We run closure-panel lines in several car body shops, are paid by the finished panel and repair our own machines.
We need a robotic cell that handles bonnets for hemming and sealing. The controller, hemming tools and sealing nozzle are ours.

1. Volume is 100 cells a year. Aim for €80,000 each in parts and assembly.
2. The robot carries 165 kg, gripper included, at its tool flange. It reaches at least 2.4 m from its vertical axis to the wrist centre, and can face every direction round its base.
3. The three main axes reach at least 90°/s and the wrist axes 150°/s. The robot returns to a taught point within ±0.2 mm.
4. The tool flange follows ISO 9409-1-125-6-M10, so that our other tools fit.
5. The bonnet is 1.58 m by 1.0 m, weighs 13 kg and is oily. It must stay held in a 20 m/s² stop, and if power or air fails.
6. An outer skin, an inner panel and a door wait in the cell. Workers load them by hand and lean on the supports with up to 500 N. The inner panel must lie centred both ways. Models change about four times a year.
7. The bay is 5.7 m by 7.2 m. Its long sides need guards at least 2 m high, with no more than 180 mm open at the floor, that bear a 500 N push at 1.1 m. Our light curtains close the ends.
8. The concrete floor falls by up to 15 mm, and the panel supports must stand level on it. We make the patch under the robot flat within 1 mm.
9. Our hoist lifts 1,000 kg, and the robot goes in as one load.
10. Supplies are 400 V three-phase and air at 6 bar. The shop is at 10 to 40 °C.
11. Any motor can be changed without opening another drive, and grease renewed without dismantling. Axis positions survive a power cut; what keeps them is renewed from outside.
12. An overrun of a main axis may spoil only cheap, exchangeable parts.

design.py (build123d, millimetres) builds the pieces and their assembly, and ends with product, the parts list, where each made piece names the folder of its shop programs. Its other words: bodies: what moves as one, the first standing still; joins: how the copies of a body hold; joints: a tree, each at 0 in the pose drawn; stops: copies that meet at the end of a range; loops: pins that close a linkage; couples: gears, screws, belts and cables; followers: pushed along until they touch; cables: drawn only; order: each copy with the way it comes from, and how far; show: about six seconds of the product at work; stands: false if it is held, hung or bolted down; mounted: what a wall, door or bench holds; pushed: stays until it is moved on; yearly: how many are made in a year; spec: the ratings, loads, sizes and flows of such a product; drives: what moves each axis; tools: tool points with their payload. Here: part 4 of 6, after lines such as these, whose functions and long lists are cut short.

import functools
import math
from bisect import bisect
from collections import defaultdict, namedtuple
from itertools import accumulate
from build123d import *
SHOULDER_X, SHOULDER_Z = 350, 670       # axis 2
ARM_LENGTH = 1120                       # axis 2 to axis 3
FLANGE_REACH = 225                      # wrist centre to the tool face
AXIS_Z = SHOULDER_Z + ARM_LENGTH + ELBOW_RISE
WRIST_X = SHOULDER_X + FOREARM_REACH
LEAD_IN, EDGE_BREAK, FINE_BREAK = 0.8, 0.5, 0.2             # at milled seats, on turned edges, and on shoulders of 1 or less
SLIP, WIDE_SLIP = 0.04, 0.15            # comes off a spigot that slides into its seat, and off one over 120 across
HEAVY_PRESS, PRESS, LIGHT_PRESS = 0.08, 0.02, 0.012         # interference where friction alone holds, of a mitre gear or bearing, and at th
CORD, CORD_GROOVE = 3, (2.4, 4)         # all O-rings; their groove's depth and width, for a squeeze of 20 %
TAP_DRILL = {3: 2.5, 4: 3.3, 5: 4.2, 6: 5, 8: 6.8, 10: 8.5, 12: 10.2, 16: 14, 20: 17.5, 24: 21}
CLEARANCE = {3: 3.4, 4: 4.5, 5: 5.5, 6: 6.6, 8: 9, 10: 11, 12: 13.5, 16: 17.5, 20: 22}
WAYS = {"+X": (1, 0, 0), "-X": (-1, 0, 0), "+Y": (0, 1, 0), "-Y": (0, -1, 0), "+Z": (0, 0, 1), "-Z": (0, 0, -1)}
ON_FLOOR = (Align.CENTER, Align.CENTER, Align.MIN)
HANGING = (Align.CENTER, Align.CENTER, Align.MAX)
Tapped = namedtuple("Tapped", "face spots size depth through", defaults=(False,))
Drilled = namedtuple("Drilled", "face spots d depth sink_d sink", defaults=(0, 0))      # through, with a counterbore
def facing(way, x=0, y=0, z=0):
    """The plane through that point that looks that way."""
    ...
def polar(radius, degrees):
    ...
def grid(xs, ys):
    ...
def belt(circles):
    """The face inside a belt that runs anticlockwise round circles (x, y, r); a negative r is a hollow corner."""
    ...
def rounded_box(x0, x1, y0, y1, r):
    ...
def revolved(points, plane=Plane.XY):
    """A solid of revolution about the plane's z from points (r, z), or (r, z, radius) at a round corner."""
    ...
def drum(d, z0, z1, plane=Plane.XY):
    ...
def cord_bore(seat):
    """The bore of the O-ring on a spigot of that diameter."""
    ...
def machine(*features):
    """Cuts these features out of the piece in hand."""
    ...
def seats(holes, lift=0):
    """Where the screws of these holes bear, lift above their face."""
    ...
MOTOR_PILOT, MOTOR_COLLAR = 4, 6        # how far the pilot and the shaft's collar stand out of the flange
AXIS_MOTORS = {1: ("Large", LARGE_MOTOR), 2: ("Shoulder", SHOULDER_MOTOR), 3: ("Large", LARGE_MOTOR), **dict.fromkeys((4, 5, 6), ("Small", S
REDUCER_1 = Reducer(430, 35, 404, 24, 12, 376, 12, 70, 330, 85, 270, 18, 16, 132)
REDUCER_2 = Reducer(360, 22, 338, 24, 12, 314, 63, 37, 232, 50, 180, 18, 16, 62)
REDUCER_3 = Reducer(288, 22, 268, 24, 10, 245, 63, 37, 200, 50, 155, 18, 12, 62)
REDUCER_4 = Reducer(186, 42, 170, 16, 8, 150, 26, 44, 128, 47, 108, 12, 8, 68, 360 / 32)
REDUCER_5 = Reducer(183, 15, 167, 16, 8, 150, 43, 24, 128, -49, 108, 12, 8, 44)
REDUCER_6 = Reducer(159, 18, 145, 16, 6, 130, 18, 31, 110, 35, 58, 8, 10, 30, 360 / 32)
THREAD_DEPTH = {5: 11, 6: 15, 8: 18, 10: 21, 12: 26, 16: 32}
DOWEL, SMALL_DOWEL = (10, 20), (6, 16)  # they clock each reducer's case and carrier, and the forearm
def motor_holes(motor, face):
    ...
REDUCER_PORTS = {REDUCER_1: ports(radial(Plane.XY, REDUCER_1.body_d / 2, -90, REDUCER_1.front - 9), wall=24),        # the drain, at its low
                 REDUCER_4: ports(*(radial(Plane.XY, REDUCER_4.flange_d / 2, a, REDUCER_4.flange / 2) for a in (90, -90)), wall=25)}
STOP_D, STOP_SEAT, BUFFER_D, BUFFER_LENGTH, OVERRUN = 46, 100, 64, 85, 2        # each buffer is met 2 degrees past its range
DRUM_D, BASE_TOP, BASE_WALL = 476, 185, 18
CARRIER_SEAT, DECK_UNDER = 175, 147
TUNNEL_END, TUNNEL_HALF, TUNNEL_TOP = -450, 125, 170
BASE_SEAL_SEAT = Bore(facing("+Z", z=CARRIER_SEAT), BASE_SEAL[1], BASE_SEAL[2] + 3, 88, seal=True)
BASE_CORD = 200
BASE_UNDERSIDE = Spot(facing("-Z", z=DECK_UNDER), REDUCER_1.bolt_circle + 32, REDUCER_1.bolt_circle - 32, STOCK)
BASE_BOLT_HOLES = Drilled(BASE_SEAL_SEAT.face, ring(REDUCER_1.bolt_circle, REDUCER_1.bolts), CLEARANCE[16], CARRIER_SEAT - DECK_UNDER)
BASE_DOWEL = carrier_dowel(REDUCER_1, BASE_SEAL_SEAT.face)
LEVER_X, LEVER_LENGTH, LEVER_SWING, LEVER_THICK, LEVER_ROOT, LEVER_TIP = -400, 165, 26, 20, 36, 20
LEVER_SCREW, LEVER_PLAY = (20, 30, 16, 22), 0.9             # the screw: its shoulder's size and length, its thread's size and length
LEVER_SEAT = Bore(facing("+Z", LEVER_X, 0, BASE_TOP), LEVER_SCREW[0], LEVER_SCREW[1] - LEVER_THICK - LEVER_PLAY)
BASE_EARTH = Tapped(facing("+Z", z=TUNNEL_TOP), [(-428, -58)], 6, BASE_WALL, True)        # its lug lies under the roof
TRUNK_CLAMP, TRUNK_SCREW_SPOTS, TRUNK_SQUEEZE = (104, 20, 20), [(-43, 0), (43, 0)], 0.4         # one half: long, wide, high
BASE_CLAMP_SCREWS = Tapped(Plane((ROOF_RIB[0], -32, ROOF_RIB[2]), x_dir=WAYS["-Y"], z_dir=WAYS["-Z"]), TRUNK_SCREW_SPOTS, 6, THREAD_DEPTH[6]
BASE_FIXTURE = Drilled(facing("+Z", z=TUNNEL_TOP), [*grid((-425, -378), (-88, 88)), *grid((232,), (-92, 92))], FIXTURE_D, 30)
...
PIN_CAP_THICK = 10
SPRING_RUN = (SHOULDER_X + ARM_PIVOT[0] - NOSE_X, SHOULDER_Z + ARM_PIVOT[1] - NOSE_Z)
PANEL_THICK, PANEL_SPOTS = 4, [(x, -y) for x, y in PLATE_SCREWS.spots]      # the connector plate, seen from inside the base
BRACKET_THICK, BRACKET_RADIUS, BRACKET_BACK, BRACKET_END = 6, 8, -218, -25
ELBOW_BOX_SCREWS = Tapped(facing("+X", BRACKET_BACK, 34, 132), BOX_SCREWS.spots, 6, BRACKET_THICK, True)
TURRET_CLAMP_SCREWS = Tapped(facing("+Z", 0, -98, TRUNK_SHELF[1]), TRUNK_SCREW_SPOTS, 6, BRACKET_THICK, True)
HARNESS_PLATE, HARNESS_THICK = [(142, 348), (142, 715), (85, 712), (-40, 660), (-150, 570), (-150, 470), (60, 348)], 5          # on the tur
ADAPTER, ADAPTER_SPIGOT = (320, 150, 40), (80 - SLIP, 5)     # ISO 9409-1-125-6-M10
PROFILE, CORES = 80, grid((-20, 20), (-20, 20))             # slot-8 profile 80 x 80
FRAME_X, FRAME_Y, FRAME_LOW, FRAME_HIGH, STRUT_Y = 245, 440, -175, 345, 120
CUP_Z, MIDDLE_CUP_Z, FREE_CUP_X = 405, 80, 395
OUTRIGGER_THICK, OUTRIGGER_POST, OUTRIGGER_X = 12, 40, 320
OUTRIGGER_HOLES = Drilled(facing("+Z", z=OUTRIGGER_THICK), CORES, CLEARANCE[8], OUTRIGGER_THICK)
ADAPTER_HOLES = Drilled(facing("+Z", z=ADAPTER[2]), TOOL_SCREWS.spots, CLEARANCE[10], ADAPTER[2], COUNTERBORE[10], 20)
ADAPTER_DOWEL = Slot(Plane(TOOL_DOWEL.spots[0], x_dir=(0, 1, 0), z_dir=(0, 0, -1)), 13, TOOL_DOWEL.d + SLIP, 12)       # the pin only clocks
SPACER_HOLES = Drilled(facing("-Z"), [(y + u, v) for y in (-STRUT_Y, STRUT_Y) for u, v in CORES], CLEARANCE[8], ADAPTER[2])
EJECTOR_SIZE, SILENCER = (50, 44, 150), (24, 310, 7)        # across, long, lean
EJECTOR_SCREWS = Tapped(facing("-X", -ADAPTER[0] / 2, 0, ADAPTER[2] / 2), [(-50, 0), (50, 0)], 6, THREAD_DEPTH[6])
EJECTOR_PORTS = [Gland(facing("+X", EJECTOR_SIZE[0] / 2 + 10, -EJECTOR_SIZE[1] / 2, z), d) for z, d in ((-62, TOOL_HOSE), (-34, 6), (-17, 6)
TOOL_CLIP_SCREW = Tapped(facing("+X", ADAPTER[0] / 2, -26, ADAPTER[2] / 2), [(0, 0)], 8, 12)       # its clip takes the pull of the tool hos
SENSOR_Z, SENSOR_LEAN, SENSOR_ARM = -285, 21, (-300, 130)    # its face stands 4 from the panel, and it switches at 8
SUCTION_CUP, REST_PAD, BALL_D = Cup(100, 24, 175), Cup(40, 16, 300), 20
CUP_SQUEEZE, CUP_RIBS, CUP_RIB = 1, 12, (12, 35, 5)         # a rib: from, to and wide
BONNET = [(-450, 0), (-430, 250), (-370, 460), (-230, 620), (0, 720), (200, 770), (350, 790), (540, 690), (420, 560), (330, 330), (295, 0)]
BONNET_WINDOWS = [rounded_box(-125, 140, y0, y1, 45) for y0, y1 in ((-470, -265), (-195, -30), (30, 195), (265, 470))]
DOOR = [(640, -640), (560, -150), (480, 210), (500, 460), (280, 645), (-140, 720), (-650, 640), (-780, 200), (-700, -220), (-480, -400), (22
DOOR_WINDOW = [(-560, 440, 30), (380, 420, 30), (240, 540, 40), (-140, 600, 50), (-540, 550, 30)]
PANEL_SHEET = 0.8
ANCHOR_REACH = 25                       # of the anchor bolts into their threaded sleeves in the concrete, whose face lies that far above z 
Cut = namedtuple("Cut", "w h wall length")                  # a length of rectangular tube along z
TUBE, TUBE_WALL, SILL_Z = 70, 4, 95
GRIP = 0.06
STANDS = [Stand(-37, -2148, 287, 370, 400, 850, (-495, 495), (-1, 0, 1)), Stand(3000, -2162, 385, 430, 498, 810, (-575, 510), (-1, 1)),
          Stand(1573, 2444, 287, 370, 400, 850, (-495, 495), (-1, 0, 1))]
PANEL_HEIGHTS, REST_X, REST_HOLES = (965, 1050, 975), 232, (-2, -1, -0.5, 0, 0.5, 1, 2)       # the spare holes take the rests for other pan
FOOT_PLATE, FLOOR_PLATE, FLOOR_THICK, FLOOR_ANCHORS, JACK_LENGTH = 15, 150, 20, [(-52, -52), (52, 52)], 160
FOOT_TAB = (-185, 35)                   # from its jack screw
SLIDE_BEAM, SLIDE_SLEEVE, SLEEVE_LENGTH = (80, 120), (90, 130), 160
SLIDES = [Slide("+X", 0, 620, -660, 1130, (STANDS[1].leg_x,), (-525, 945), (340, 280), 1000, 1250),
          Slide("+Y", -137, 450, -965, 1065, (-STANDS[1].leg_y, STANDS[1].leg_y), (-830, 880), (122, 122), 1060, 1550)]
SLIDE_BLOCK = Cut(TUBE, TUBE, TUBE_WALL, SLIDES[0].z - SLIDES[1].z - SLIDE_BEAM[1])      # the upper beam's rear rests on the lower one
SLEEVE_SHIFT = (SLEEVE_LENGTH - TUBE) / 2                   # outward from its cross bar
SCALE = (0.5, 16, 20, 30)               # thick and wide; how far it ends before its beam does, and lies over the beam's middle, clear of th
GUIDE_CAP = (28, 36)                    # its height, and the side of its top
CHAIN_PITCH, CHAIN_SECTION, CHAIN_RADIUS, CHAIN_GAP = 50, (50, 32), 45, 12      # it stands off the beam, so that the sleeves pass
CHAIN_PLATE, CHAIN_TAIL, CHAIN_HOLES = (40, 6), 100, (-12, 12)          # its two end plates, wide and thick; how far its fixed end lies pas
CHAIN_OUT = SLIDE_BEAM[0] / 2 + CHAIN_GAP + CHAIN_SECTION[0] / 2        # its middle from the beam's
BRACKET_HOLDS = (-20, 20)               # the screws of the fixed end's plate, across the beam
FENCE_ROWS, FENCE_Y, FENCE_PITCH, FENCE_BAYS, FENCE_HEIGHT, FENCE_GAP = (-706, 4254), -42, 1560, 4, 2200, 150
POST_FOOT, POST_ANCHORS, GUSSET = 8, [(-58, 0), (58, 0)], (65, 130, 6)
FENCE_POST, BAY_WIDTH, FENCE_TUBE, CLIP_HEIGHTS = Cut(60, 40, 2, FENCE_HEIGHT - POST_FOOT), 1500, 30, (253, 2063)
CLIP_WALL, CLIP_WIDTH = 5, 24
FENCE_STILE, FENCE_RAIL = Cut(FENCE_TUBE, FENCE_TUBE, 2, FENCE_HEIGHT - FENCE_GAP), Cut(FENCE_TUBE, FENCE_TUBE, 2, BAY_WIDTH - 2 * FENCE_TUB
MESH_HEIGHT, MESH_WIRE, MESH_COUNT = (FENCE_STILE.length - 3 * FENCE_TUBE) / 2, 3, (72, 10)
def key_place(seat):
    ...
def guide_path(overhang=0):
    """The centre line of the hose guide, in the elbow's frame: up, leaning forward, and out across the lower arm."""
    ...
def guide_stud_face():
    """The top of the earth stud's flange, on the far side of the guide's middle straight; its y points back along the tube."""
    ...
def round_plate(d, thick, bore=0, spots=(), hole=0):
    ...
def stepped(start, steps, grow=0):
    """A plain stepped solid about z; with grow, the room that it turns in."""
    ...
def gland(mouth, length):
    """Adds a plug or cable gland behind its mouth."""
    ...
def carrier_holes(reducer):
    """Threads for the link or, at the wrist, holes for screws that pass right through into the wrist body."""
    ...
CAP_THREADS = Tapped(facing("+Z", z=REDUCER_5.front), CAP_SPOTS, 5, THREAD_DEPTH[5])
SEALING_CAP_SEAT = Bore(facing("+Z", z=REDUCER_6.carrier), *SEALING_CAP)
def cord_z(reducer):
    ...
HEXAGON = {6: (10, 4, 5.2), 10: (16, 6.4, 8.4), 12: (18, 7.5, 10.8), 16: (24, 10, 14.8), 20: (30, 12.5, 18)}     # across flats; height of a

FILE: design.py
def hexagon_bolt(size, length, washer=0):
    """ISO 4017, with its captive washer if it has one."""
    with BuildPart() as bolt:
        with BuildSketch(Plane.XY.offset(washer)):
            RegularPolygon(HEXAGON[size][0] / 2, 6, major_radius=False)
        extrude(amount=HEXAGON[size][1])
        add(stepped(-length, [(size, 0), *[(2 * size - 2, washer)] * bool(washer)]))
    return bolt.part


def hexagon_nut(size, thin=False):
    """ISO 4032, or ISO 4035."""
    with BuildPart() as nut:
        with BuildSketch():
            RegularPolygon(HEXAGON[size][0] / 2, 6, major_radius=False)
            Circle(size / 2, mode=Mode.SUBTRACT)
        extrude(amount=size / 2 if thin else HEXAGON[size][2])
    return nut.part


def washer(size):
    hole, d, thick = WASHERS[size]
    return round_plate(d, thick, hole)


def circlip(size):
    """DIN 471."""
    groove, thick, wide = CIRCLIPS[size]
    with BuildPart() as clip:
        with BuildSketch():
            Circle(groove / 2 + wide)
            with Locations(*[polar(groove / 2 + wide, a * wide / groove) for a in (-130, 130)]):
                Circle(0.7 * wide)
                Circle(0.3 * wide, mode=Mode.SUBTRACT)
            Circle(groove / 2, mode=Mode.SUBTRACT)
            Rectangle(size, wide, align=(Align.MIN, Align.CENTER), mode=Mode.SUBTRACT)
        extrude(amount=thick)
    return clip.part


def dowel(d, length):
    """A plain pin, as ISO 2338."""
    with BuildPart() as pin:
        Cylinder(d / 2, length, align=ON_FLOOR)
        chamfer(pin.edges().filter_by(GeomType.CIRCLE), 1)
    return pin.part


# ================================================================ gripper
Member = namedtuple("Member", "length thread holes")


def four_ways(corners):
    return [[(x * c - y * s, x * s + y * c) for x, y in corners] for c, s in ((1, 0), (0, 1), (-1, 0), (0, -1))]


def quartered(corners):
    """An outline from its first eighth."""
    return sum(four_ways(corners + [(y, x) for x, y in corners[::-1]]), [])


PROFILE_OUTLINE = quartered([(40, 16), (36, 16), (36, 12), (33, 12), (28, 16), (28, 24), (33, 28), (36, 28), (36, 24), (40, 24), (40, 38)])
PROFILE_VOIDS = [quartered([(16, 10)]), *four_ways([(24, -8), (35, -7), (35, 7), (24, 8)])]      # the webs between them bear the cross screws


def cross_holes(way, *heights, spots=CORES, d=CLEARANCE[8], across=PROFILE):
    return [Drilled(facing(way, *(across / 2 * v for v in WAYS[way][:2]), z), spots, d, across) for z in heights]


def end_threads(member):
    return [Tapped(face, CORES, 8, member.thread, True) for face in (facing("-Z"), facing("+Z", z=member.length))]


FRAME_HEIGHT, BEAM_LENGTH = FRAME_HIGH - FRAME_LOW, 2 * FRAME_Y - PROFILE
FRAME_POST = Member(FRAME_HEIGHT, 15, [*cross_holes("+Y", PROFILE / 2, FRAME_HEIGHT - PROFILE / 2), *cross_holes("+X", MIDDLE_CUP_Z - FRAME_LOW, spots=[(0, 0)], d=CLEARANCE[16])])
FRAME_BEAM = Member(BEAM_LENGTH, 24, cross_holes("+Y", BEAM_LENGTH / 2 - STRUT_Y, BEAM_LENGTH / 2 + STRUT_Y))
FRAME_STRUT = Member(FRAME_HEIGHT - 2 * PROFILE, 24, cross_holes("+X", -FRAME_LOW - PROFILE))
FRAME_SPACER = Member(FRAME_X - PROFILE / 2 - ADAPTER[2], 24, [])
SHORT_POST, LONG_POST = (Member(z + 32, 0, cross_holes("+X", z, spots=[(0, 0)], d=CLEARANCE[16], across=OUTRIGGER_POST))
                         for z in (CUP_Z - FRAME_HIGH - OUTRIGGER_THICK, CUP_Z + FRAME_LOW - OUTRIGGER_THICK))
SENSOR_SCREW = Tapped(facing("+Y", 0, OUTRIGGER_POST / 2, FRAME_LOW - OUTRIGGER_THICK - SENSOR_Z), [(0, 0)], 8, THREAD_DEPTH[8])


def make_adapter_plate():
    d, height = ADAPTER_SPIGOT
    with BuildPart() as plate:
        Box(*ADAPTER, align=ON_FLOOR)
        Cylinder(d / 2, height, align=HANGING)
        chamfer(plate.faces().sort_by(Axis.Z)[0].edges(), LEAD_IN)
        machine(ADAPTER_HOLES, ADAPTER_DOWEL, SPACER_HOLES, EJECTOR_SCREWS, TOOL_CLIP_SCREW)
    return plate.part


def profile(member):
    with BuildPart() as bar:
        with BuildSketch():
            Polygon(*PROFILE_OUTLINE, align=None)
            for void in PROFILE_VOIDS:
                Polygon(*void, align=None, mode=Mode.SUBTRACT)
            with Locations(*CORES):
                Circle(TAP_DRILL[8] / 2, mode=Mode.SUBTRACT)
        extrude(amount=member.length)
        machine(*end_threads(member), *member.holes)
    return bar.part


def make_frame_post():
    return profile(FRAME_POST)


def make_frame_beam():
    return profile(FRAME_BEAM)


def make_frame_strut():
    return profile(FRAME_STRUT)


def make_frame_spacer():
    return profile(FRAME_SPACER)


def make_outrigger_plate():
    with BuildPart() as plate:
        with BuildSketch():
            add(belt(rounded_box(-PROFILE / 2, OUTRIGGER_X - FRAME_X + OUTRIGGER_POST / 2 + 12, -PROFILE / 2, PROFILE / 2, 5)))
        extrude(amount=OUTRIGGER_THICK)
        machine(OUTRIGGER_HOLES)
    return plate.part


def outrigger_post(member, *holes):
    with BuildPart() as post:
        Box(OUTRIGGER_POST, OUTRIGGER_POST, member.length, align=ON_FLOOR)
        machine(*member.holes, *holes)
    return post.part


def make_short_outrigger():
    return outrigger_post(SHORT_POST)


def make_long_outrigger():
    return outrigger_post(LONG_POST, SENSOR_SCREW)


def cup_stem(cup):
    with BuildPart() as stem:
        add(stepped(-cup.stem, [(16, -16), (10, -5)]))
        Sphere(BALL_D / 2)
        if cup is SUCTION_CUP:
            add(drum(5, -cup.stem, BALL_D), mode=Mode.SUBTRACT)
    return stem.part


def cup_rubber(cup):
    r, h = cup.d / 2, cup.height
    bellows = [(16, 3), (r - 10, 4), (r - 3, 8), (r - 9, 13), (r, h - 2), (r, h), (r - 4, h), (r - 15, 14), (4, 14), (4, 0)]
    with BuildPart() as rubber:
        add(revolved([(0, -5), (16, -5), *(bellows if cup is SUCTION_CUP else [(r, 2), (r, h - 2), (r - 6, h), (0, h)]), (0, 0)]))
        if cup is SUCTION_CUP:
            with PolarLocations(CUP_RIB[0], CUP_RIBS):
                with Locations((0, 0, 13)):
                    Box(CUP_RIB[1] - CUP_RIB[0], CUP_RIB[2], h - 13 - CUP_SQUEEZE, align=(Align.MIN, Align.CENTER, Align.MIN))
        Sphere(BALL_D / 2 + 0.05, mode=Mode.SUBTRACT)
    return rubber.part


def make_ejector():
    """It lies against the adapter's edge at y = 0, and its silencer hangs below."""
    d, length, lean = SILENCER
    with BuildPart() as ejector:
        Box(*EJECTOR_SIZE, align=(Align.CENTER, Align.MAX, Align.CENTER))
        chamfer(ejector.edges().filter_by(Axis.Z), 3)
        with Locations(Pos(-12, -EJECTOR_SIZE[1] / 2, -EJECTOR_SIZE[2] / 2) * Rot(Y=-lean)):
            add(stepped(-length, [(d, -32), (d + 16, 6)]))
        for port in EJECTOR_PORTS:
            gland(port, 11)
        machine(Drilled(facing("-Y", y=-EJECTOR_SIZE[1]), [(0, z) for z, _ in EJECTOR_SCREWS.spots], CLEARANCE[6], EJECTOR_SIZE[1]))
    return ejector.part


SENSOR_AXIS = Plane((0, -20, -30), z_dir=(math.cos(math.radians(SENSOR_LEAN)), 0, math.sin(math.radians(SENSOR_LEAN))))


def make_panel_sensor():
    """Its swivel clamp lies against the outrigger at y = 0."""
    with BuildPart() as sensor:
        with Locations((0, 0, -18)):
            Box(40, 36, 64, align=(Align.CENTER, Align.MAX, Align.CENTER))
        add(drum(20, *SENSOR_ARM, SENSOR_AXIS))
        add(drum(44, -88, -78, SENSOR_AXIS))
        machine(Drilled(facing("-Y", y=-36), [(0, 0)], CLEARANCE[8], 36))
    return sensor.part


# ================================================================ car panels: workpieces, pressed elsewhere
def ramp(value, low, high):
    t = min(max((value - low) / (high - low), 0), 1)
    return t * t * (3 - 2 * t)


def skin_height(x, y):
    across = abs(y) / 790
    crown = 194 - (150 * across ** 3.5 + 45 * across ** 2) * (1 - 0.6 * ramp(x, 360, 560)) - 90 * ((200 - x) / 650) ** 2
    return crown + 10 * ramp(310 + 0.06 * x - abs(y), -20, 20)


def inner_height(x, y):
    """A flange at the rim, a ring beam inside it that is widest at the nose, and the web with the windows."""
    point, inset = Vector(x, abs(y)), 1000
    for a, b in zip(map(Vector, BONNET), map(Vector, BONNET[1:])):
        foot = a + (b - a) * min(max((point - a).dot(b - a) / (b - a).dot(b - a), 0), 1)
        if (point - foot).length < abs(inset):
            inset = math.copysign((point - foot).length, (point - a).cross(b - a).Z)
    web = ramp(x, -200, -145) * ramp(205 - x, 0, 50) * ramp(560 - abs(y), 0, 60)
    return skin_height(x, y) - 4 - 40 * ramp(inset, 15, 75) * (1 - 0.7 * web)


def door_height(x, y):
    swage, handle = ramp(y - 0.12 * x, -330, -270), ramp(110 - math.hypot(x - 60, (y - 60) / 1.5), 0, 50)
    return 70 - 55 * (y / 700) ** 2 - 25 * (x / 750) ** 2 + 14 * swage - 18 * handle


def bonnet_outline(inset=0):
    half = [Vector(x, y) * (1 - inset / 600) for x, y in BONNET]
    both = lambda points: [Vector(p.X, -p.Y) for p in points[:0:-1]] + points
    side, rear = both(half[:7]), both(half[:6:-1])
    return Face(Wire([Edge.make_spline(side), Edge.make_line(side[-1], rear[-1]), Edge.make_spline(rear), Edge.make_line(rear[0], side[0])]))


def car_panel(height, outline, windows=(), step=25):
    box = outline.bounding_box()
    xs, ys = ([low - step + k * step for k in range(int((high - low) / step) + 4)] for low, high in ((box.min.X, box.max.X), (box.min.Y, box.max.Y)))
    face = Shell.make_loft([Wire(Edge.make_spline([(x, y, height(x, y)) for y in ys], parameters=list(range(len(ys))))) for x in xs]).face()
    with BuildPart() as panel:
        with BuildSketch(Plane.XY.offset(-300)):
            add(outline)
            for window in windows:
                add(belt(window), mode=Mode.SUBTRACT)
        extrude(amount=600)
        add(Solid.extrude(face, (0, 0, -PANEL_SHEET)), mode=Mode.INTERSECT)
    return panel.part


def make_bonnet_skin():
    return car_panel(skin_height, bonnet_outline())


def make_bonnet_inner():
    return car_panel(inner_height, bonnet_outline(3), BONNET_WINDOWS)


def make_door():
    rim = [Edge.make_spline(DOOR[:3]), Edge.make_spline(DOOR[2:7]), Edge.make_spline(DOOR[6:10]), Edge.make_spline([*DOOR[9:], DOOR[0]])]
    return car_panel(door_height, Face(Wire(rim)), [DOOR_WINDOW], 30)


def touching(height, place, point, way, reach):
    """Where the ball joint stands, on the line through point along way, whose pad lies square on the panel at reach from it; a negative reach is under the panel."""
    frame, spot = Plane(place), Plane(place).to_local_coords(point)
    for _ in range(20):
        x, y = spot.X, spot.Y
        normal = Vector(height(x - 1, y) - height(x + 1, y), height(x, y - 1) - height(x, y + 1), 2).normalized()
        on = Vector(x, y, height(x, y) - PANEL_SHEET * (reach < 0))
        ball = frame.from_local_coords(on + normal * reach)
        spot += frame.to_local_coords(point + way * (ball - point).dot(way)) - frame.to_local_coords(ball)
    return Plane(ball, z_dir=frame.from_local_coords(on) - ball).location


# ================================================================ stands and fence
def square_tube(length):
    return Cut(TUBE, TUBE, TUBE_WALL, length)


def stand_cuts(stand):
    """Sill, tie, leg and top beam."""
    return [square_tube(length) for length in (2 * stand.leg_x + TUBE, 2 * stand.leg_y - TUBE, stand.top - SILL_Z - TUBE, stand.beam[1] - stand.beam[0])]


def rest_holes(stand):
    return cross_holes("+Y", *(k * REST_X - stand.beam[0] for k in REST_HOLES), spots=[(0, 0)], d=CLEARANCE[16], across=TUBE)


def slide_cuts(slide):
    """Its beam, a leg under it, and a guide post."""
    return (Cut(*SLIDE_BEAM, TUBE_WALL, slide.end - slide.start), square_tube(slide.z - SLIDE_BEAM[1] / 2 - SILL_Z - TUBE),
            square_tube(slide.guide_top - slide.z - SLIDE_BEAM[1] / 2 - TUBE_WALL - TUBE))


def cross_bar_cut(spread):
    return square_tube(2 * spread + TUBE)

def chain_end(slide):
    """Where along its beam the chain's moving end is screwed to the carriage."""
    return slide.bars[1] + SLEEVE_SHIFT - slide.start


def chain_screws(slide):
    return Tapped(facing("-Y", 0, -SLIDE_BEAM[1] / 2, chain_end(slide) + CHAIN_TAIL), grid(BRACKET_HOLDS, (0,)), 6, TUBE_WALL, True)


CHAIN_THREADS = [Tapped(facing("+Y", x, y + CHAIN_SECTION[1] / 2), grid((0,), CHAIN_HOLES), 6, 14) for x, y in ((0, 0), (CHAIN_TAIL, -2 * CHAIN_RADIUS))]
SLEEVE_CUT = Cut(*SLIDE_SLEEVE, TUBE_WALL, SLEEVE_LENGTH)
SLEEVE_CLAMP = Drilled(facing("+X", SLIDE_SLEEVE[0] / 2, 0, SLEEVE_LENGTH / 2), [(0, 0)], CLEARANCE[10], TUBE_WALL)
JACK_THREAD = Tapped(facing("+Z", z=FLOOR_THICK), [(0, 0)], 20, FLOOR_THICK, True)
FLOOR_HOLES = Drilled(JACK_THREAD.face, FLOOR_ANCHORS, 15, FLOOR_THICK)
STILE_Y = (FENCE_PITCH - BAY_WIDTH + FENCE_TUBE) / 2        # from its post
CLIP_JAWS = [(FENCE_POST.w / 2 + CLIP_WALL, 0), *[(FENCE_TUBE / 2 + CLIP_WALL, side * STILE_Y) for side in (-1, 1)]]    # a screw passes through each pair and its tube
CLIP_HOLES = [Drilled(facing("+X", x, y, CLIP_WIDTH / 2), [(0, 0)], CLEARANCE[5], CLIP_WALL + 0.5) for x, y in CLIP_JAWS]
CLIP_THREADS = [Tapped(facing("-X", -x, y, CLIP_WIDTH / 2), [(0, 0)], 5, CLIP_WALL + 0.5, True) for x, y in CLIP_JAWS]
POST_HOLES, STILE_HOLES = (cross_holes("+X", *(z + CLIP_WIDTH / 2 - foot for z in CLIP_HEIGHTS), spots=[(0, 0)], d=d, across=cut.w)
                           for cut, foot, d in ((FENCE_POST, POST_FOOT, CLEARANCE[5]), (FENCE_STILE, FENCE_GAP, 7)))


def corner_radius(cut):
    return 1.5 * cut.wall


def tube(cut, *holes):
    with BuildPart() as length:
        with BuildSketch():
            RectangleRounded(cut.w, cut.h, corner_radius(cut))
            RectangleRounded(cut.w - 2 * cut.wall, cut.h - 2 * cut.wall, corner_radius(cut) - cut.wall, mode=Mode.SUBTRACT)
        extrude(amount=cut.length)
        machine(*holes)
    return length.part


def make_stand_sill():
    return tube(stand_cuts(STANDS[0])[0])


def make_stand_tie():
    return tube(stand_cuts(STANDS[0])[1])


def make_stand_leg():
    return tube(stand_cuts(STANDS[0])[2])


def make_stand_beam():
    return tube(stand_cuts(STANDS[0])[3], *rest_holes(STANDS[0]))


def make_table_sill():
    return tube(stand_cuts(STANDS[1])[0])


def make_table_tie():
    return tube(stand_cuts(STANDS[1])[1])


def make_table_leg():
    return tube(stand_cuts(STANDS[1])[2])


def make_table_beam():
    return tube(stand_cuts(STANDS[1])[3], *rest_holes(STANDS[1]))


def make_upper_slide_beam():
    return tube(slide_cuts(SLIDES[0])[0], chain_screws(SLIDES[0]))


def make_upper_slide_leg():
    return tube(slide_cuts(SLIDES[0])[1])


def make_upper_slide_guide():
    return tube(slide_cuts(SLIDES[0])[2])


def make_lower_slide_beam():
    return tube(slide_cuts(SLIDES[1])[0], chain_screws(SLIDES[1]))


def make_lower_slide_leg():
    return tube(slide_cuts(SLIDES[1])[1])


def make_lower_slide_guide():
    return tube(slide_cuts(SLIDES[1])[2])


def make_slide_block():
    return tube(SLIDE_BLOCK)


def make_rear_cross_bar():
    return tube(cross_bar_cut(SLIDES[0].spreads[0]))


def make_nose_cross_bar():
    return tube(cross_bar_cut(SLIDES[0].spreads[1]))


def make_side_cross_bar():
    return tube(cross_bar_cut(SLIDES[1].spreads[0]))


def make_slide_sleeve():
    return tube(SLEEVE_CUT, SLEEVE_CLAMP)


def make_fence_post():
    return tube(FENCE_POST, *POST_HOLES)


def make_fence_stile():
    return tube(FENCE_STILE, *STILE_HOLES)


def make_fence_rail():
    return tube(FENCE_RAIL)


def make_foot_tab():
    with BuildPart() as tab:
        with BuildSketch():
            add(belt(rounded_box(*FOOT_TAB, -TUBE / 2, TUBE / 2, 12)))
            Circle(CLEARANCE[20] / 2, mode=Mode.SUBTRACT)
        extrude(amount=FOOT_PLATE)
    return tab.part


def make_floor_plate():
    with BuildPart() as plate:
        with BuildSketch():
            RectangleRounded(FLOOR_PLATE, FLOOR_PLATE, 8)
        extrude(amount=FLOOR_THICK)
        machine(JACK_THREAD, FLOOR_HOLES)
    return plate.part


def make_post_foot():
    with BuildPart() as foot:
        with BuildSketch() as cross:
            Rectangle(160, 60)
            Rectangle(FENCE_POST.w + 20, FENCE_POST.h + 2 * GUSSET[0] + 20)
            fillet(cross.vertices(), 6)
            with Locations(*POST_ANCHORS):
                Circle(CLEARANCE[10] / 2, mode=Mode.SUBTRACT)
        extrude(amount=POST_FOOT)
    return foot.part


def make_gusset():
    reach, height, thick = GUSSET
    with BuildPart() as gusset:
        with BuildSketch():
            Polygon((0, 8), (8, 0), (reach, 0), (reach, 10), (10, height), (0, height), align=None)
        extrude(amount=thick)
    return gusset.part


def tube_plug(cut):
    with BuildPart() as plug:
        with BuildSketch():
            RectangleRounded(cut.w, cut.h, corner_radius(cut))
        extrude(amount=5)
        chamfer(plug.faces().sort_by(Axis.Z)[-1].edges(), 2)
        with BuildSketch():
            RectangleRounded(cut.w - 2 * cut.wall + GRIP, cut.h - 2 * cut.wall + GRIP, cut.wall)
            Rectangle(cut.w - 2 * cut.wall - 5, cut.h - 2 * cut.wall - 5, mode=Mode.SUBTRACT)
        extrude(amount=-12)
    return plug.part


def make_guide_cap():
    """A plug with a tapered head, which leads the panel's edge down on to its guide."""
    high, top = GUIDE_CAP
    with BuildPart() as cap:
        add(tube_plug(square_tube(0)))
        for z, side in ((5, TUBE - 6), (high, top)):
            with BuildSketch(Plane.XY.offset(z)):
                RectangleRounded(side, side, 6)
        loft()
        fillet(cap.faces().sort_by(Axis.Z)[-1].edges(), 4)
    return cap.part


def cable_chain(slide):
    """Two runs along x and their loop, link by link. The moving end is at the origin, and the fixed one under it."""
    (wide, high), r, end = CHAIN_SECTION, CHAIN_RADIUS, CHAIN_PITCH / 2
    with BuildPart() as chain:
        with BuildSketch():
            with Locations((end - slide.chain, -r)):
                Circle(r + high / 2)
                Circle(r - high / 2, mode=Mode.SUBTRACT)
                Rectangle(2 * r, 4 * r, align=(Align.MAX, Align.CENTER), mode=Mode.INTERSECT)
            for y, length in ((0, slide.chain), (-2 * r, slide.chain + CHAIN_TAIL)):
                with Locations((end - slide.chain, y)):
                    Rectangle(length, high, align=(Align.MIN, Align.CENTER))
                    with Locations(*grid(range(CHAIN_PITCH, length, CHAIN_PITCH), (high / 2, -high / 2))):
                        Rectangle(14, 14, 45, mode=Mode.SUBTRACT)
        extrude(amount=wide / 2, both=True)
        machine(*CHAIN_THREADS)
    return chain.part


def chain_plate(reach, *holes):
    """It lies on an end of the chain, and reaches that far toward the beam along y."""
    with BuildPart() as plate:
        with BuildSketch():
            with Locations((0, -CHAIN_SECTION[0] / 2)):
                Rectangle(CHAIN_PLATE[0], CHAIN_SECTION[0] / 2 + reach, align=(Align.CENTER, Align.MIN))
            with Locations(*grid((0,), CHAIN_HOLES + holes)):
                Circle(CLEARANCE[6] / 2, mode=Mode.SUBTRACT)
        extrude(amount=CHAIN_PLATE[1])
    return plate.part


def make_chain_tab():
    return chain_plate(CHAIN_OUT - SLIDE_BEAM[0] / 2 - TUBE_WALL)


def make_chain_bracket():
    return chain_plate(CHAIN_OUT + SLIDE_BEAM[0] / 2 - TUBE_WALL, *(CHAIN_OUT + y for y in BRACKET_HOLDS))


def make_scale(slide):
    """It runs along z, and its zero, which has a notch, is the origin."""
    thick, wide, short, _ = SCALE
    with BuildPart() as scale:
        with Locations((0, 0, slide.start + short)):
            Box(thick, wide, slide.end - slide.start - 2 * short, align=(Align.MIN, Align.CENTER, Align.MIN))
        with Locations(Pos(0, wide / 2, 0) * Rot(45, 0, 0)):
            Box(4 * thick, 3, 3, mode=Mode.SUBTRACT)
    return scale.part


def make_fence_clip():
    reach = STILE_Y + FENCE_TUBE / 2
    with BuildPart() as clip:
        with BuildSketch():
            RectangleRounded(FENCE_POST.w + 2 * CLIP_WALL, FENCE_POST.h + 2 * CLIP_WALL, 6)
            Rectangle(FENCE_TUBE + 2 * CLIP_WALL, 2 * reach)
            RectangleRounded(FENCE_POST.w - GRIP, FENCE_POST.h - GRIP, 2, mode=Mode.SUBTRACT)
            with Locations((0, -reach), (0, reach)):
                Rectangle(FENCE_TUBE - GRIP, 2 * FENCE_TUBE, mode=Mode.SUBTRACT)
        extrude(amount=CLIP_WIDTH)
        machine(*CLIP_HOLES, *CLIP_THREADS)
    return clip.part


def make_mesh():
    size = (FENCE_RAIL.length, MESH_HEIGHT)
    pitch = [(length - MESH_WIRE) / count for length, count in zip(size, MESH_COUNT)]
    opening = Wire.make_rect(pitch[0] - MESH_WIRE, pitch[1] - MESH_WIRE)
    return Solid.extrude(Face(Wire.make_rect(*size), [at * opening for at in GridLocations(*pitch, *MESH_COUNT)]), (0, 0, MESH_WIRE))


# ================================================================ where each copy sits, and the order in which they go together
PLACES, BODIES, JOINS, PAIRS = defaultdict(list), defaultdict(list, floor=[]), [], {}
SITE, FLIP = Pos(0, 0, ANCHOR_REACH), Rot(180, 0, 0)
SHOULDER = Pos(SHOULDER_X, 0, SHOULDER_Z)
ELBOW = SHOULDER * Pos(0, 0, ARM_LENGTH)
FOREARM = ELBOW * FOREARM_SEAT.face.location
WRIST = Pos(WRIST_X, 0, AXIS_Z)
TOOL = WRIST * Pos(FLANGE_REACH, 0, 0)
REDUCERS = {1: (REDUCER_1, TURRET_SOLE.face.location), 2: (REDUCER_2, SHOULDER_FACE.face.location), 3: (REDUCER_3, ELBOW * ELBOW_FACE.face.location),
            4: (REDUCER_4, FOREARM * BELL_FACE.face.location), 5: (REDUCER_5, WRIST * NEAR_CHEEK_FACE.face.location), 6: (REDUCER_6, WRIST * TILT_FACE.face.location)}
MOTOR_SEATS = {1: MOTOR_1_PAD.face.location * Rot(Z=90), 2: MOTOR_2_PAD.face.location * Rot(Z=90), 3: ELBOW * MOTOR_3_PAD.face.location * Rot(Z=90),
               **{axis: ELBOW * face.location * Rot(Z=180) for axis, face in zip((4, 5, 6), WRIST_MOTOR_FACES)}}
SHAFT_6_AT = FOREARM * Rot(Z=SHAFT_6_PHASE)                 # each gear stands with a gap toward its mate's tooth
ROTORS = {1: MOTOR_SEATS[1] * Rot(Z=180 / PINION_1_TEETH.teeth), 2: REDUCERS[2][1] * Pos(0, 0, EAR_SEAT - EAR_BACK) * FLIP, 3: REDUCERS[3][1] * Pos(0, 0, EAR_SEAT - EAR_BACK) * FLIP,
          4: MOTOR_SEATS[4] * Rot(Z=180 / WRIST_PINION_TEETH), 5: MOTOR_SEATS[5] * Rot(Z=180 / WRIST_PINION_TEETH), 6: SHAFT_6_AT * Pos(0, 0, MOTOR_WALL - ELBOW_FRONT) * FLIP}
CARTRIDGES = [WRIST * facing("+Y", x).location for x in (0, CROSS_X)]
PIVOTS = [NOSE_PAD.face.location, SHOULDER * ARM_PIVOT_PAD.face.location]
SPRING_EYES = [Pos(pivot.position.X, SPRING_Y, pivot.position.Z) * Rot(Y=math.degrees(math.atan2(*SPRING_RUN))) for pivot in PIVOTS]
TURRET_BOX, ELBOW_BOX = BOX_SCREWS.face.location, ELBOW * ELBOW_BOX_SCREWS.face.location
PANEL = facing("+X", TUNNEL_END - PANEL_THICK).location
HARNESS_AT = facing("-Y", y=SADDLE_FAR + HARNESS_THICK).location
GUIDE_END = ELBOW * Plane(guide_path() @ 1, z_dir=guide_path() % 1).location
GUIDE_EARTH = ELBOW * guide_stud_face().location
EARTH_ROOF = facing("-Z", *BASE_EARTH.spots[0], TUNNEL_TOP - BASE_WALL).location * Rot(Z=-90)
SHORT_GRIPS = [(8, 10), (8, 14), (8, 16), (8, 20), (12, 30)]        # loaded screws that stretch too little to stay tight; cover and set screws take thread lock too
X, Y, Z = Vector(1, 0, 0), Vector(0, 1, 0), Vector(0, 0, 1)


def listed(vector):
    return [round(v, 4) + 0 for v in vector]


def on_site(place):
    """The point of the cell where that place lies."""
    return listed((SITE * place).position)


def out_of(place):
    return Plane(place).z_dir


def fit(piece, body, *places):
    """Books copies of a piece on a body, and gives their names."""
    names = [f"{piece}-{len(PLACES[piece]) + k + 1}" for k in range(len(places))]
    PLACES[piece] += places
    BODIES[body] += names
    return names


def last(piece):
    return f"{piece}-{len(PLACES[piece])}"


def put(copies, way, travel, **joins):
    """A step of the order; joins name what its first copy is pressed on, welded to and so on."""
    JOINS.extend([copies[0], other, kind] for kind, others in joins.items() for other in ([others] if isinstance(others, str) else others))
    return {"put": copies, "from": listed(way), "travel": travel}


def aside(name, steps, way, travel):
    return [{"group": name, "steps": steps}, put([f"@{name}"], way, travel)]


def screw_in(size, length, body, holes, lift=0, at=Location()):
    places = [at * seat for seat in seats(holes, lift)]
    return put(fit(f"Screw M{size}x{length}" + " with thread lock" * ((size, length) in SHORT_GRIPS), body, *places), out_of(places[0]), length + 5)


def from_the_side(step, axis):
    """The same, copy by copy, each brought in square to that axis before it goes home."""
    for copy in step["put"]:
        piece, _, count = copy.rpartition("-")
        off = PLACES[piece][int(count) - 1].position - axis.position
        side = (off - axis.direction * off.dot(axis.direction)).normalized()
        yield {"put": [copy], "path": [listed(Vector(step["from"]) * step["travel"]), listed(side * 300)]}


def bearing(name, place, inner, outer, way, travel, shaft, housing=None, fits=("press", "glue"), inset=0):
    """One ring is pressed. The other slides in, and is set with retaining compound unless it floats or is clamped."""
    rings = fit(f"{name} inner ring", inner, place) + fit(f"{name} outer ring", outer, place * Pos(0, 0, inset))
    JOINS.extend([ring, seat, kind] for ring, seat, kind in zip(rings, (shaft, housing), fits) if seat)
    return put(rings, way, travel)


def dowel_in(body, owner, hole, at=Location()):
    place = at * seats(hole, -hole.depth)[0]
    return put(fit("Dowel" if hole.d == DOWEL[0] else "Small dowel", body, place), out_of(place), hole.depth + 5, press=owner)


def shim_on(bore, body, place, way, travel):
    return put(fit(f"Shim {bore}", body, place), way, travel)


def key_in(seat, body, at):
    place = at * key_place(seat)
    return put(fit(f"Key {seat.key[0]}x{seat.key[1]}x{seat.length}", body, place), out_of(place), 8)


def mitre_on(bevel, body, apex, seat, shimmed=True):
    """It is pressed on over its key, up to the shim that sets its mesh; a circlip or set screw keeps it there."""
    way = -out_of(apex)
    steps = [shim_on(bevel.bore, body, apex * Pos(0, 0, bevel.back), way, 35)] if shimmed else []
    steps += [key_in(MITRE_KEYS[bevel], body, apex), put(fit(f"{'Small' if bevel is SMALL_BEVEL else 'Large'} mitre gear", body, apex), way, 35, press=seat)]
    if bevel is SMALL_BEVEL:
        return [*steps, put(fit(f"Circlip {bevel.bore}", body, apex * Pos(0, 0, bevel_front(bevel) - 0.05) * FLIP), way, 15, snap=seat)]
    screw = apex * seats(MITRE_THREAD, (bevel.bore + PRESS - bevel.hub_d) / 2 + MITRE_SCREW[1])[0]
    return [*steps, put(fit("Mitre set screw", body, screw), out_of(screw), 15)]


def cord_in(bore, body, place, way, travel):
    return put(fit(f"O-ring {bore:g}", body, place), way, travel)


def face_cord(bore, body, face):
    return cord_in(bore, body, face * Pos(0, 0, CORD / 2 - CORD_GROOVE[0]), out_of(face), 10)


def grease_fittings(body, holes, at=Location(), nipples=0):
    """Nipples in the first of these ports, and flush plugs in the others. A plug comes out while grease goes in, so that the old has a way out."""
    places = [at * seat for hole in holes if isinstance(hole, Tapped) for seat in seats(hole)]
    return [put(fit("Grease nipple" if k < nipples else "Grease plug", body, place), out_of(place), 15) for k, place in enumerate(places)]


def reducer_unit(axis, case, carrier, driven, turned=0):
    """The reducer as it is bought, and its O-ring."""
    reducer, at = REDUCERS[axis]
    parts = fit(f"Reducer {axis} case", case, at) + fit(f"Reducer {axis} carrier", carrier, at) + fit(f"Reducer {axis} input", driven, at * Rot(Z=turned))
    return [{"put": parts}, cord_in(cord_bore(reducer.body_d), case, at * Pos(0, 0, cord_z(reducer)), -out_of(at), 130),
            *grease_fittings(case, REDUCER_PORTS.get(reducer, ()), at)]


def case_screws(axis, body, holes, length, at=Location()):
    return screw_in(holes.size, length, body, holes, REDUCERS[axis][0].flange, at)


def motor_steps(axis, link, rotor, pinion=None, gear=None):
    (size, motor), at = AXIS_MOTORS[axis], MOTOR_SEATS[axis]
    parts = [name for part in ("stator", "brake", "encoder") for name in fit(f"{size} motor {part}", link, at)] + fit(f"{size} motor rotor", rotor, ROTORS[axis])
    PAIRS[axis], way, collar = [parts[0], parts[-1]], out_of(at), ROTORS[axis] * Pos(0, 0, -MOTOR_COLLAR) * FLIP
    steps = [{"put": parts}]
    if pinion:
        steps.append(put(fit(pinion, rotor, collar), -way, motor.shaft))
    locks = []
    if pinion == "Coupling":            # one set screw on the motor's shaft now, the other on the inner shaft once the motor is in
        for hole, d, travel in zip(COUPLING_THREADS, (motor.shaft_d, CORE_BEARING[0]), (15, CASE_R + 10)):
            seat = collar * seats(hole, (d - SLIP - COUPLING_D) / 2 + SET_SCREW[1])[0]
            locks.append(put(fit("Set screw", rotor, seat), out_of(seat), travel))
    if gear:
        end, thick = Drilled(Plane.XY.offset(gear.blank.inside[0][1]), [(0, 0)], 0, 0), WASHERS[motor.end_screw][2]
        steps += [put(fit(f"Washer {motor.end_screw}", rotor, collar * end.face.location), -way, 80), screw_in(motor.end_screw, 30 if axis < 4 else 20, rotor, end, thick, collar)]
    mount = aside(f"motor {axis}", steps + locks[:1], way, 130) if pinion else [put(parts, way, 70)]
    return [face_cord(motor.cord, link, at), *mount, screw_in(motor.screw, 35 if axis < 4 else 25, link, motor_holes(motor, Plane.XY), motor.flange, at), *locks[1:]]


def buffer_steps(body, casting, stop, at=Location()):
    place = at * stop[0].face.location
    return [put(fit("Stop pin", body, place), out_of(place), STOP_SEAT + 10, glue=casting), put(fit("Buffer", body, place), out_of(place), BUFFER_LENGTH, glue=last("Stop pin"))]


def hub_screws(k, length):
    holes = HUB_BOLT_HOLES[k]
    return screw_in(HUBS[k].reducer.bolt, length, "lower arm", holes._replace(face=HUB_FLOORS[k].face), 0, SHOULDER)


def cover_steps(name, k):
    return [put(fit(name, "lower arm", SHOULDER * COVER_SEATS[k].face.location), -Y, 20), screw_in(6, 12, "lower arm", COVER_SCREWS[k], COVER_THICK, SHOULDER)]


def clamp_steps(body, holes):
    joint, way = holes.face.offset(TRUNK_CLAMP[2]).location, holes.face.z_dir
    return [*(put(fit("Trunk clamp", body, place), way, 25) for place in (joint * FLIP, joint)), screw_in(6, 50, body, holes, 2 * TRUNK_CLAMP[2])]


def base_steps():
    centre, pivot = Pos(0, 0, CENTRE_GEAR_Z), LEVER_SEAT.face.location
    lever = [put(fit("Stop lever", "stop lever", pivot), Z, 30), put(fit("Shoulder screw", "floor", pivot * Pos(0, 0, LEVER_THICK + LEVER_PLAY)), Z, 60)]
    casting = [{"put": fit("Turret", "turret", Location())}, dowel_in("turret", "Turret-1", TURRET_DOWELS[0]), *buffer_steps("turret", "Turret-1", TURRET_STOP)]
    turret = [*reducer_unit(1, "turret", "floor", "centre gear"), put(fit("Centre gear", "centre gear", centre), Z, 20), screw_in(8, 25, "centre gear", CENTRE_GEAR_HOLES, 0, centre),
              *aside("turret casting", casting, Z, 130), case_screws(1, "turret", TURRET_RING, 55)]
    sleeve = [{"put": fit("Cable sleeve", "turret", Location())}, cord_in(cord_bore(SLEEVE_SEAT.d), "turret", Pos(0, 0, SLEEVE_CORD_Z), -Z, 190)]
    return [{"put": fit("Base", "floor", Location())}, *[put(fit("Hole plug", "floor", seat), Z, 15, press="Base-1") for seat in seats(BASE_FIXTURE)], *lever,
            put(fit("Base seal", "floor", Pos(0, 0, CARRIER_SEAT - BASE_SEAL_SEAT.depth)), Z, 40, press="Base-1"), face_cord(BASE_CORD, "floor", BASE_SEAL_SEAT.face.location),
            dowel_in("floor", "Base-1", BASE_DOWEL), *aside("turret", turret, Z, 40), screw_in(16, 55, "floor", BASE_BOLT_HOLES._replace(face=BASE_UNDERSIDE.face)),
            *aside("cable sleeve", sleeve, Z, 220), put(fit("Sleeve liner", "turret", Location()), Z, 220), *grease_fittings("turret", [GREASE_THREADS], nipples=1),
            put(fit("Trunk bracket", "turret", Location()), Z, 30), screw_in(6, 25, "turret", SLEEVE_HOLES, BRACKET_THICK),
            *clamp_steps("floor", BASE_CLAMP_SCREWS), *clamp_steps("turret", TURRET_CLAMP_SCREWS), *motor_steps(1, "turret", "rotor 1", "Pinion 1", PINION_1)]


def shoulder_steps():
    arm = [{"put": fit("Lower arm", "lower arm", SHOULDER)}, *(dowel_in("lower arm", "Lower arm-1", hole, SHOULDER) for hole in ARM_DOWELS),
           screw_in(8, 10, "lower arm", ARM_BOSS_THREAD, 0, SHOULDER)]
    steps = [dowel_in("turret", "Turret-1", TURRET_DOWELS[1]), *aside("reducer 2", reducer_unit(2, "turret", "lower arm", "rotor 2"), -Y, 130), case_screws(2, "turret", SHOULDER_RING, 40),
             *buffer_steps("turret", "Turret-1", SHOULDER_STOP), *aside("lower arm", arm, -Y, 200), hub_screws(0, 55),
             *cover_steps("Shoulder cover", 0), *grease_fittings("turret", SHOULDER_GREASE, nipples=1), *motor_steps(2, "turret", "rotor 2")]
    links, ends = ("turret", "lower arm"), ("spring rod", "spring tube")
    for link, pivot, casting in zip(links, PIVOTS, ("Turret-1", "Lower arm-1")):
        steps += [put(fit("Pivot pin", link, pivot), -Y, NOSE_BORE.depth + 10, press=casting), put(fit("Thrust washer", link, pivot * Pos(0, 0, PIN_COLLAR - PIN_STEP[1])), -Y, 50)]
    spring = [{"put": fit("Gas spring rod", ends[0], SPRING_EYES[0]) + fit("Gas spring boot", ends[0], SPRING_EYES[0]) + fit("Gas spring tube", ends[1], SPRING_EYES[1])}]
    for link, end, pivot, eye in zip(links, ends, PIVOTS, ("Gas spring rod-1", "Gas spring tube-1")):
        rings = fit("Needle bearing outer ring", end, pivot * Pos(0, 0, PIN_COLLAR)) + fit("Needle bearing inner ring", link, pivot * Pos(0, 0, PIN_COLLAR))
        spring.append(put(rings, -Y, 50, press=eye))
    steps += aside("gas spring", spring, -Y, 60)            # fitted empty, and charged with nitrogen in place
    for link, pivot in zip(links, PIVOTS):
        cap = pivot * Pos(0, 0, PIN_COLLAR + EYE_BEARING[2])
        capped = [{"put": fit("Pin cap", link, cap)}, put(fit("Thrust washer", link, cap * Pos(0, 0, PIN_STEP[1] - THRUST_WASHER[2])), Y, 10)]
        steps += [*aside(last("Pin cap"), capped, -Y, 20), screw_in(12, 30, link, PIN_THREAD._replace(face=Plane.XY), PIN_CAP_THICK, cap)]
    return steps


def elbow_steps():
    elbow = [{"put": fit("Elbow housing", "elbow", ELBOW)}, *(dowel_in("elbow", "Elbow housing-1", hole, ELBOW) for hole in ELBOW_DOWELS),
             *aside("reducer 3", reducer_unit(3, "elbow", "lower arm", "rotor 3"), -Y, 130), case_screws(3, "elbow", ELBOW_RING, 40, ELBOW),
             *buffer_steps("elbow", "Elbow housing-1", ELBOW_STOP, ELBOW)]
    return [*aside("elbow", elbow, Y, 260), hub_screws(1, 50), *cover_steps("Elbow cover", 1), *grease_fittings("elbow", ELBOW_GREASE, ELBOW, 1), *motor_steps(3, "elbow", "rotor 3")]


def cartridge_steps(k, link, holes):
    at, body = CARTRIDGES[k], f"cross shaft {k + 1}"
    hub, spindle = fit("Cartridge", link, at)[0], fit("Cross shaft", body, at)[0]
    inner = [{"put": [spindle]}, bearing("Bearing 6002", at * Pos(0, 0, CARTRIDGE_START), body, link, -Y, 40, spindle, hub), *mitre_on(SMALL_BEVEL, body, at, spindle), put([hub], Y, 80),
             bearing("Bearing 6002", at * Pos(0, 0, CARTRIDGE_END - CROSS_BEARING[2]), body, link, Y, 40, spindle, hub), key_in(CROSS_KEYS[1], body, at)]
    return [*aside(f"cartridge {k + 1}", inner, Y, 115), screw_in(5, 45, link, holes, CARTRIDGE_END - HEAD_HALF, WRIST),
            put(fit("Side gear", body if k else "side gear", at * Pos(0, 0, CARTRIDGE_END)), Y, 40, press=[spindle] * k),
            put(fit("Circlip 15", body, at * Pos(0, 0, SIDE_GEAR_END + 0.05)), Y, 15, snap=spindle)]

def neck_steps():
    """The wrist body with its two long shafts and reducer 4."""
    apex = Pos(0, 0, WRIST_Z) * FLIP
    on_axis = lambda z: FOREARM * Pos(0, 0, z)
    core = [{"put": fit("Inner shaft", "shaft 6", SHAFT_6_AT)}, bearing("Bearing 6802", on_axis(CORE_BEARING_Z), "shaft 6", "shaft 5", X, 120, "Inner shaft-1", "Middle shaft-1"),
            put(fit("Bearing spacer", "shaft 6", on_axis(CORE_BEARING_Z + CORE_BEARING[2])), X, 115),
            bearing("Nose bearing", on_axis(NOSE_BEARING_Z), "shaft 6", "shaft 5", X, 50, "Inner shaft-1", "Middle shaft-1", inset=0.5),
            *mitre_on(SMALL_BEVEL, "shaft 6", SHAFT_6_AT * apex, "Inner shaft-1")]
    shafts = [{"put": fit("Middle shaft", "shaft 5", FOREARM)}, shim_on(35, "shaft 5", on_axis(NECK_BEARING_Z - SHIMS[35][1]), X, 50),
              bearing("Bearing 6207", on_axis(NECK_BEARING_Z), "shaft 5", "wrist", X, 45, "Middle shaft-1"), shim_on(56, "wrist", on_axis(NECK_BEARING_Z + NECK_BEARING[2]), X, 30),
              *mitre_on(LARGE_BEVEL, "shaft 5", FOREARM * apex, "Middle shaft-1", shimmed=False), *aside("inner shaft", core, X, 970),
              bearing("Bearing 6802", on_axis(SHAFT_5_START), "shaft 6", "shaft 5", -X, 35, "Inner shaft-1")]
    return [{"put": fit("Wrist body", "wrist", WRIST)}, *(dowel_in("wrist", "Wrist body-1", hole, WRIST) for hole in WRIST_DOWELS), *grease_fittings("wrist", HEAD_PORTS, WRIST),
            *aside("shafts", shafts, -X, 175), shim_on(56, "wrist", on_axis(NECK_SLEEVE_END), -X, 930), put(fit("Neck sleeve", "wrist", FOREARM), -X, 930),
            *aside("reducer 4", reducer_unit(4, "elbow", "wrist", "shaft 4"), -X, 820), screw_in(8, 70, "wrist", carrier_holes(REDUCER_4), -carrier_holes(REDUCER_4).sink, REDUCERS[4][1])]


def tilt_steps():
    """Covers and carrier faces take flange sealant, which isn't drawn."""
    tilt = [{"put": fit("Tilt housing", "tilt", WRIST)}, *(dowel_in("tilt", "Tilt housing-1", hole, WRIST) for hole in TILT_DOWELS), *grease_fittings("tilt", TILT_PORTS, WRIST),
            put(fit("Support seal", "tilt", CARTRIDGES[0] * Pos(0, 0, SUPPORT_SEAL_Y)), Y, 70, press="Tilt housing-1"),
            bearing("Bearing 6814", CARTRIDGES[0] * Pos(0, 0, SUPPORT_Y), "wrist", "tilt", Y, 60, "Cartridge-1", "Tilt housing-1", ("glue", "press"))]
    turned_5, turned_6, seat_5, flange = 180 / LARGE_BEVEL.teeth, 180 / SMALL_BEVEL.teeth, REDUCERS[5][1], TOOL * facing("+X").location
    fifth = [*reducer_unit(5, "tilt", "wrist", "input 5", turned_5), *mitre_on(LARGE_BEVEL, "input 5", seat_5 * Pos(0, 0, NEAR_CHEEK) * Rot(Z=turned_5), "Reducer 5 input-1")]
    over_dowel = [listed(-Y * HEAD_DOWEL_OUT / 2), listed(X * 180)]         # the cheeks share their play between the dowel's tip and the head's far face
    steps = [{"group": "tilt housing", "steps": tilt}, {"put": ["@tilt housing"], "path": over_dowel},
             *aside("reducer 5", fifth, -Y, 100), case_screws(5, "tilt", NEAR_CHEEK_RING, 40, WRIST),
             screw_in(8, 70, "wrist", carrier_holes(REDUCER_5), -carrier_holes(REDUCER_5).sink, seat_5),
             put(fit("Wrist cap", "tilt", seat_5 * Pos(0, 0, REDUCER_5.front)), -Y, 20), screw_in(5, 12, "tilt", CAP_THREADS, CAP_FLOOR, seat_5),
             *cartridge_steps(0, "wrist", HEAD_CARTRIDGE_SCREWS), *cartridge_steps(1, "tilt", CROSS_SCREWS),
             put(fit("Side cover", "tilt", WRIST * GEAR_POCKET.face.location), Y, 20), screw_in(5, 12, "tilt", SIDE_COVER_SCREWS, COVER_THICK, WRIST)]
    sixth = [*reducer_unit(6, "tilt", "flange", "input 6", turned_6), *mitre_on(SMALL_BEVEL, "input 6", WRIST * facing("+X", CROSS_X).location * Rot(Z=turned_6), "Reducer 6 input-1"),
             put(fit("Sealing cap", "flange", REDUCERS[6][1] * SEALING_CAP_SEAT.face.offset(-SEALING_CAP_SEAT.depth).location), X, 15, press="Reducer 6 carrier-1")]
    face = [{"put": fit("Tool flange", "flange", flange)}, dowel_in("flange", "Tool flange-1", FLANGE_DOWEL, flange)]
    return [*steps, *aside("reducer 6", sixth, X, 60), case_screws(6, "tilt", TILT_RING, 35, WRIST), *aside("tool flange", face, X, 20), screw_in(10, 25, "flange", FLANGE_HOLES, 0, flange)]


def forearm_steps():
    """Gears and reducers stand half in semi-fluid grease, NLGI 00, which flows back into the mesh. The lip seal behind reducer 4 and the sealed bearings of the three shafts keep it out of the forearm.
    That seal goes on after its shaft, back first and before the key, so that its lip looks toward the grease."""
    outer = [put(fit("Outer shaft", "shaft 4", FOREARM), X, 710), put(fit("Forearm seal", "elbow", FOREARM * Pos(0, 0, BULKHEAD[1] - FOREARM_SEAL_SEAT.depth)), X, 70, press="Forearm-1"),
             key_in(SHAFT_4_KEYS[1], "shaft 4", FOREARM), *grease_fittings("elbow", FOREARM_DRAIN, FOREARM)]
    forearm = [{"put": fit("Forearm", "elbow", FOREARM)}, dowel_in("elbow", "Forearm-1", FOREARM_DOWELS[1], FOREARM),
               cord_in(FOREARM_GROOVE[0], "elbow", FOREARM * Pos(0, 0, -FOREARM_SPIGOT / 2), -X, 15),
               bearing("Bearing 6010", FOREARM * Pos(0, 0, -FOREARM_SPIGOT), "shaft 4", "elbow", -X, 25, "Outer shaft-1"),
               put(fit("Bearing retainer", "elbow", FOREARM * FOREARM_ROOT.face.location), -X, 15), screw_in(5, 12, "elbow", RETAINER_SCREWS, RETAINER_THICK, FOREARM),
               *outer, key_in(SHAFT_4_KEYS[0], "shaft 4", FOREARM), put(fit("Gear 4", "shaft 4", FOREARM * Pos(0, 0, GEAR_4_Z)), -X, 30, press="Outer shaft-1"),
               *aside("wrist", neck_steps(), X, 780), *from_the_side(case_screws(4, "elbow", BELL_RING, 65, FOREARM), Axis(WRIST.position, X)),
               bearing("Bearing 6907", FOREARM * Pos(0, 0, GEAR_4_Z), "shaft 5", "shaft 4", -X, 65, "Middle shaft-1"), key_in(SHAFT_5_KEYS[0], "shaft 5", FOREARM),
               put(fit("Gear 5", "gear 5", FOREARM * Pos(0, 0, GEAR_5_Z)), -X, 55),
               put(fit("Circlip 35", "shaft 5", FOREARM * Pos(0, 0, GEAR_5_Z - 0.05) * FLIP), -X, 30, snap="Middle shaft-1"), key_in(SHAFT_6_KEYS[0], "shaft 6", SHAFT_6_AT)]
    return [*aside("forearm", forearm, X, 100), *from_the_side(screw_in(10, 40, "elbow", FOREARM_SCREWS, FOREARM_FLANGE, ELBOW), Axis(WRIST.position, X)),
            *motor_steps(4, "elbow", "rotor 4", "Pinion 4", PINION_4), *motor_steps(5, "elbow", "rotor 5", "Pinion 5", PINION_5), *motor_steps(6, "elbow", "shaft 6", "Coupling"),
            *grease_fittings("elbow", CASE_INLET + CASE_OUTLETS, ELBOW, 1), *tilt_steps()]
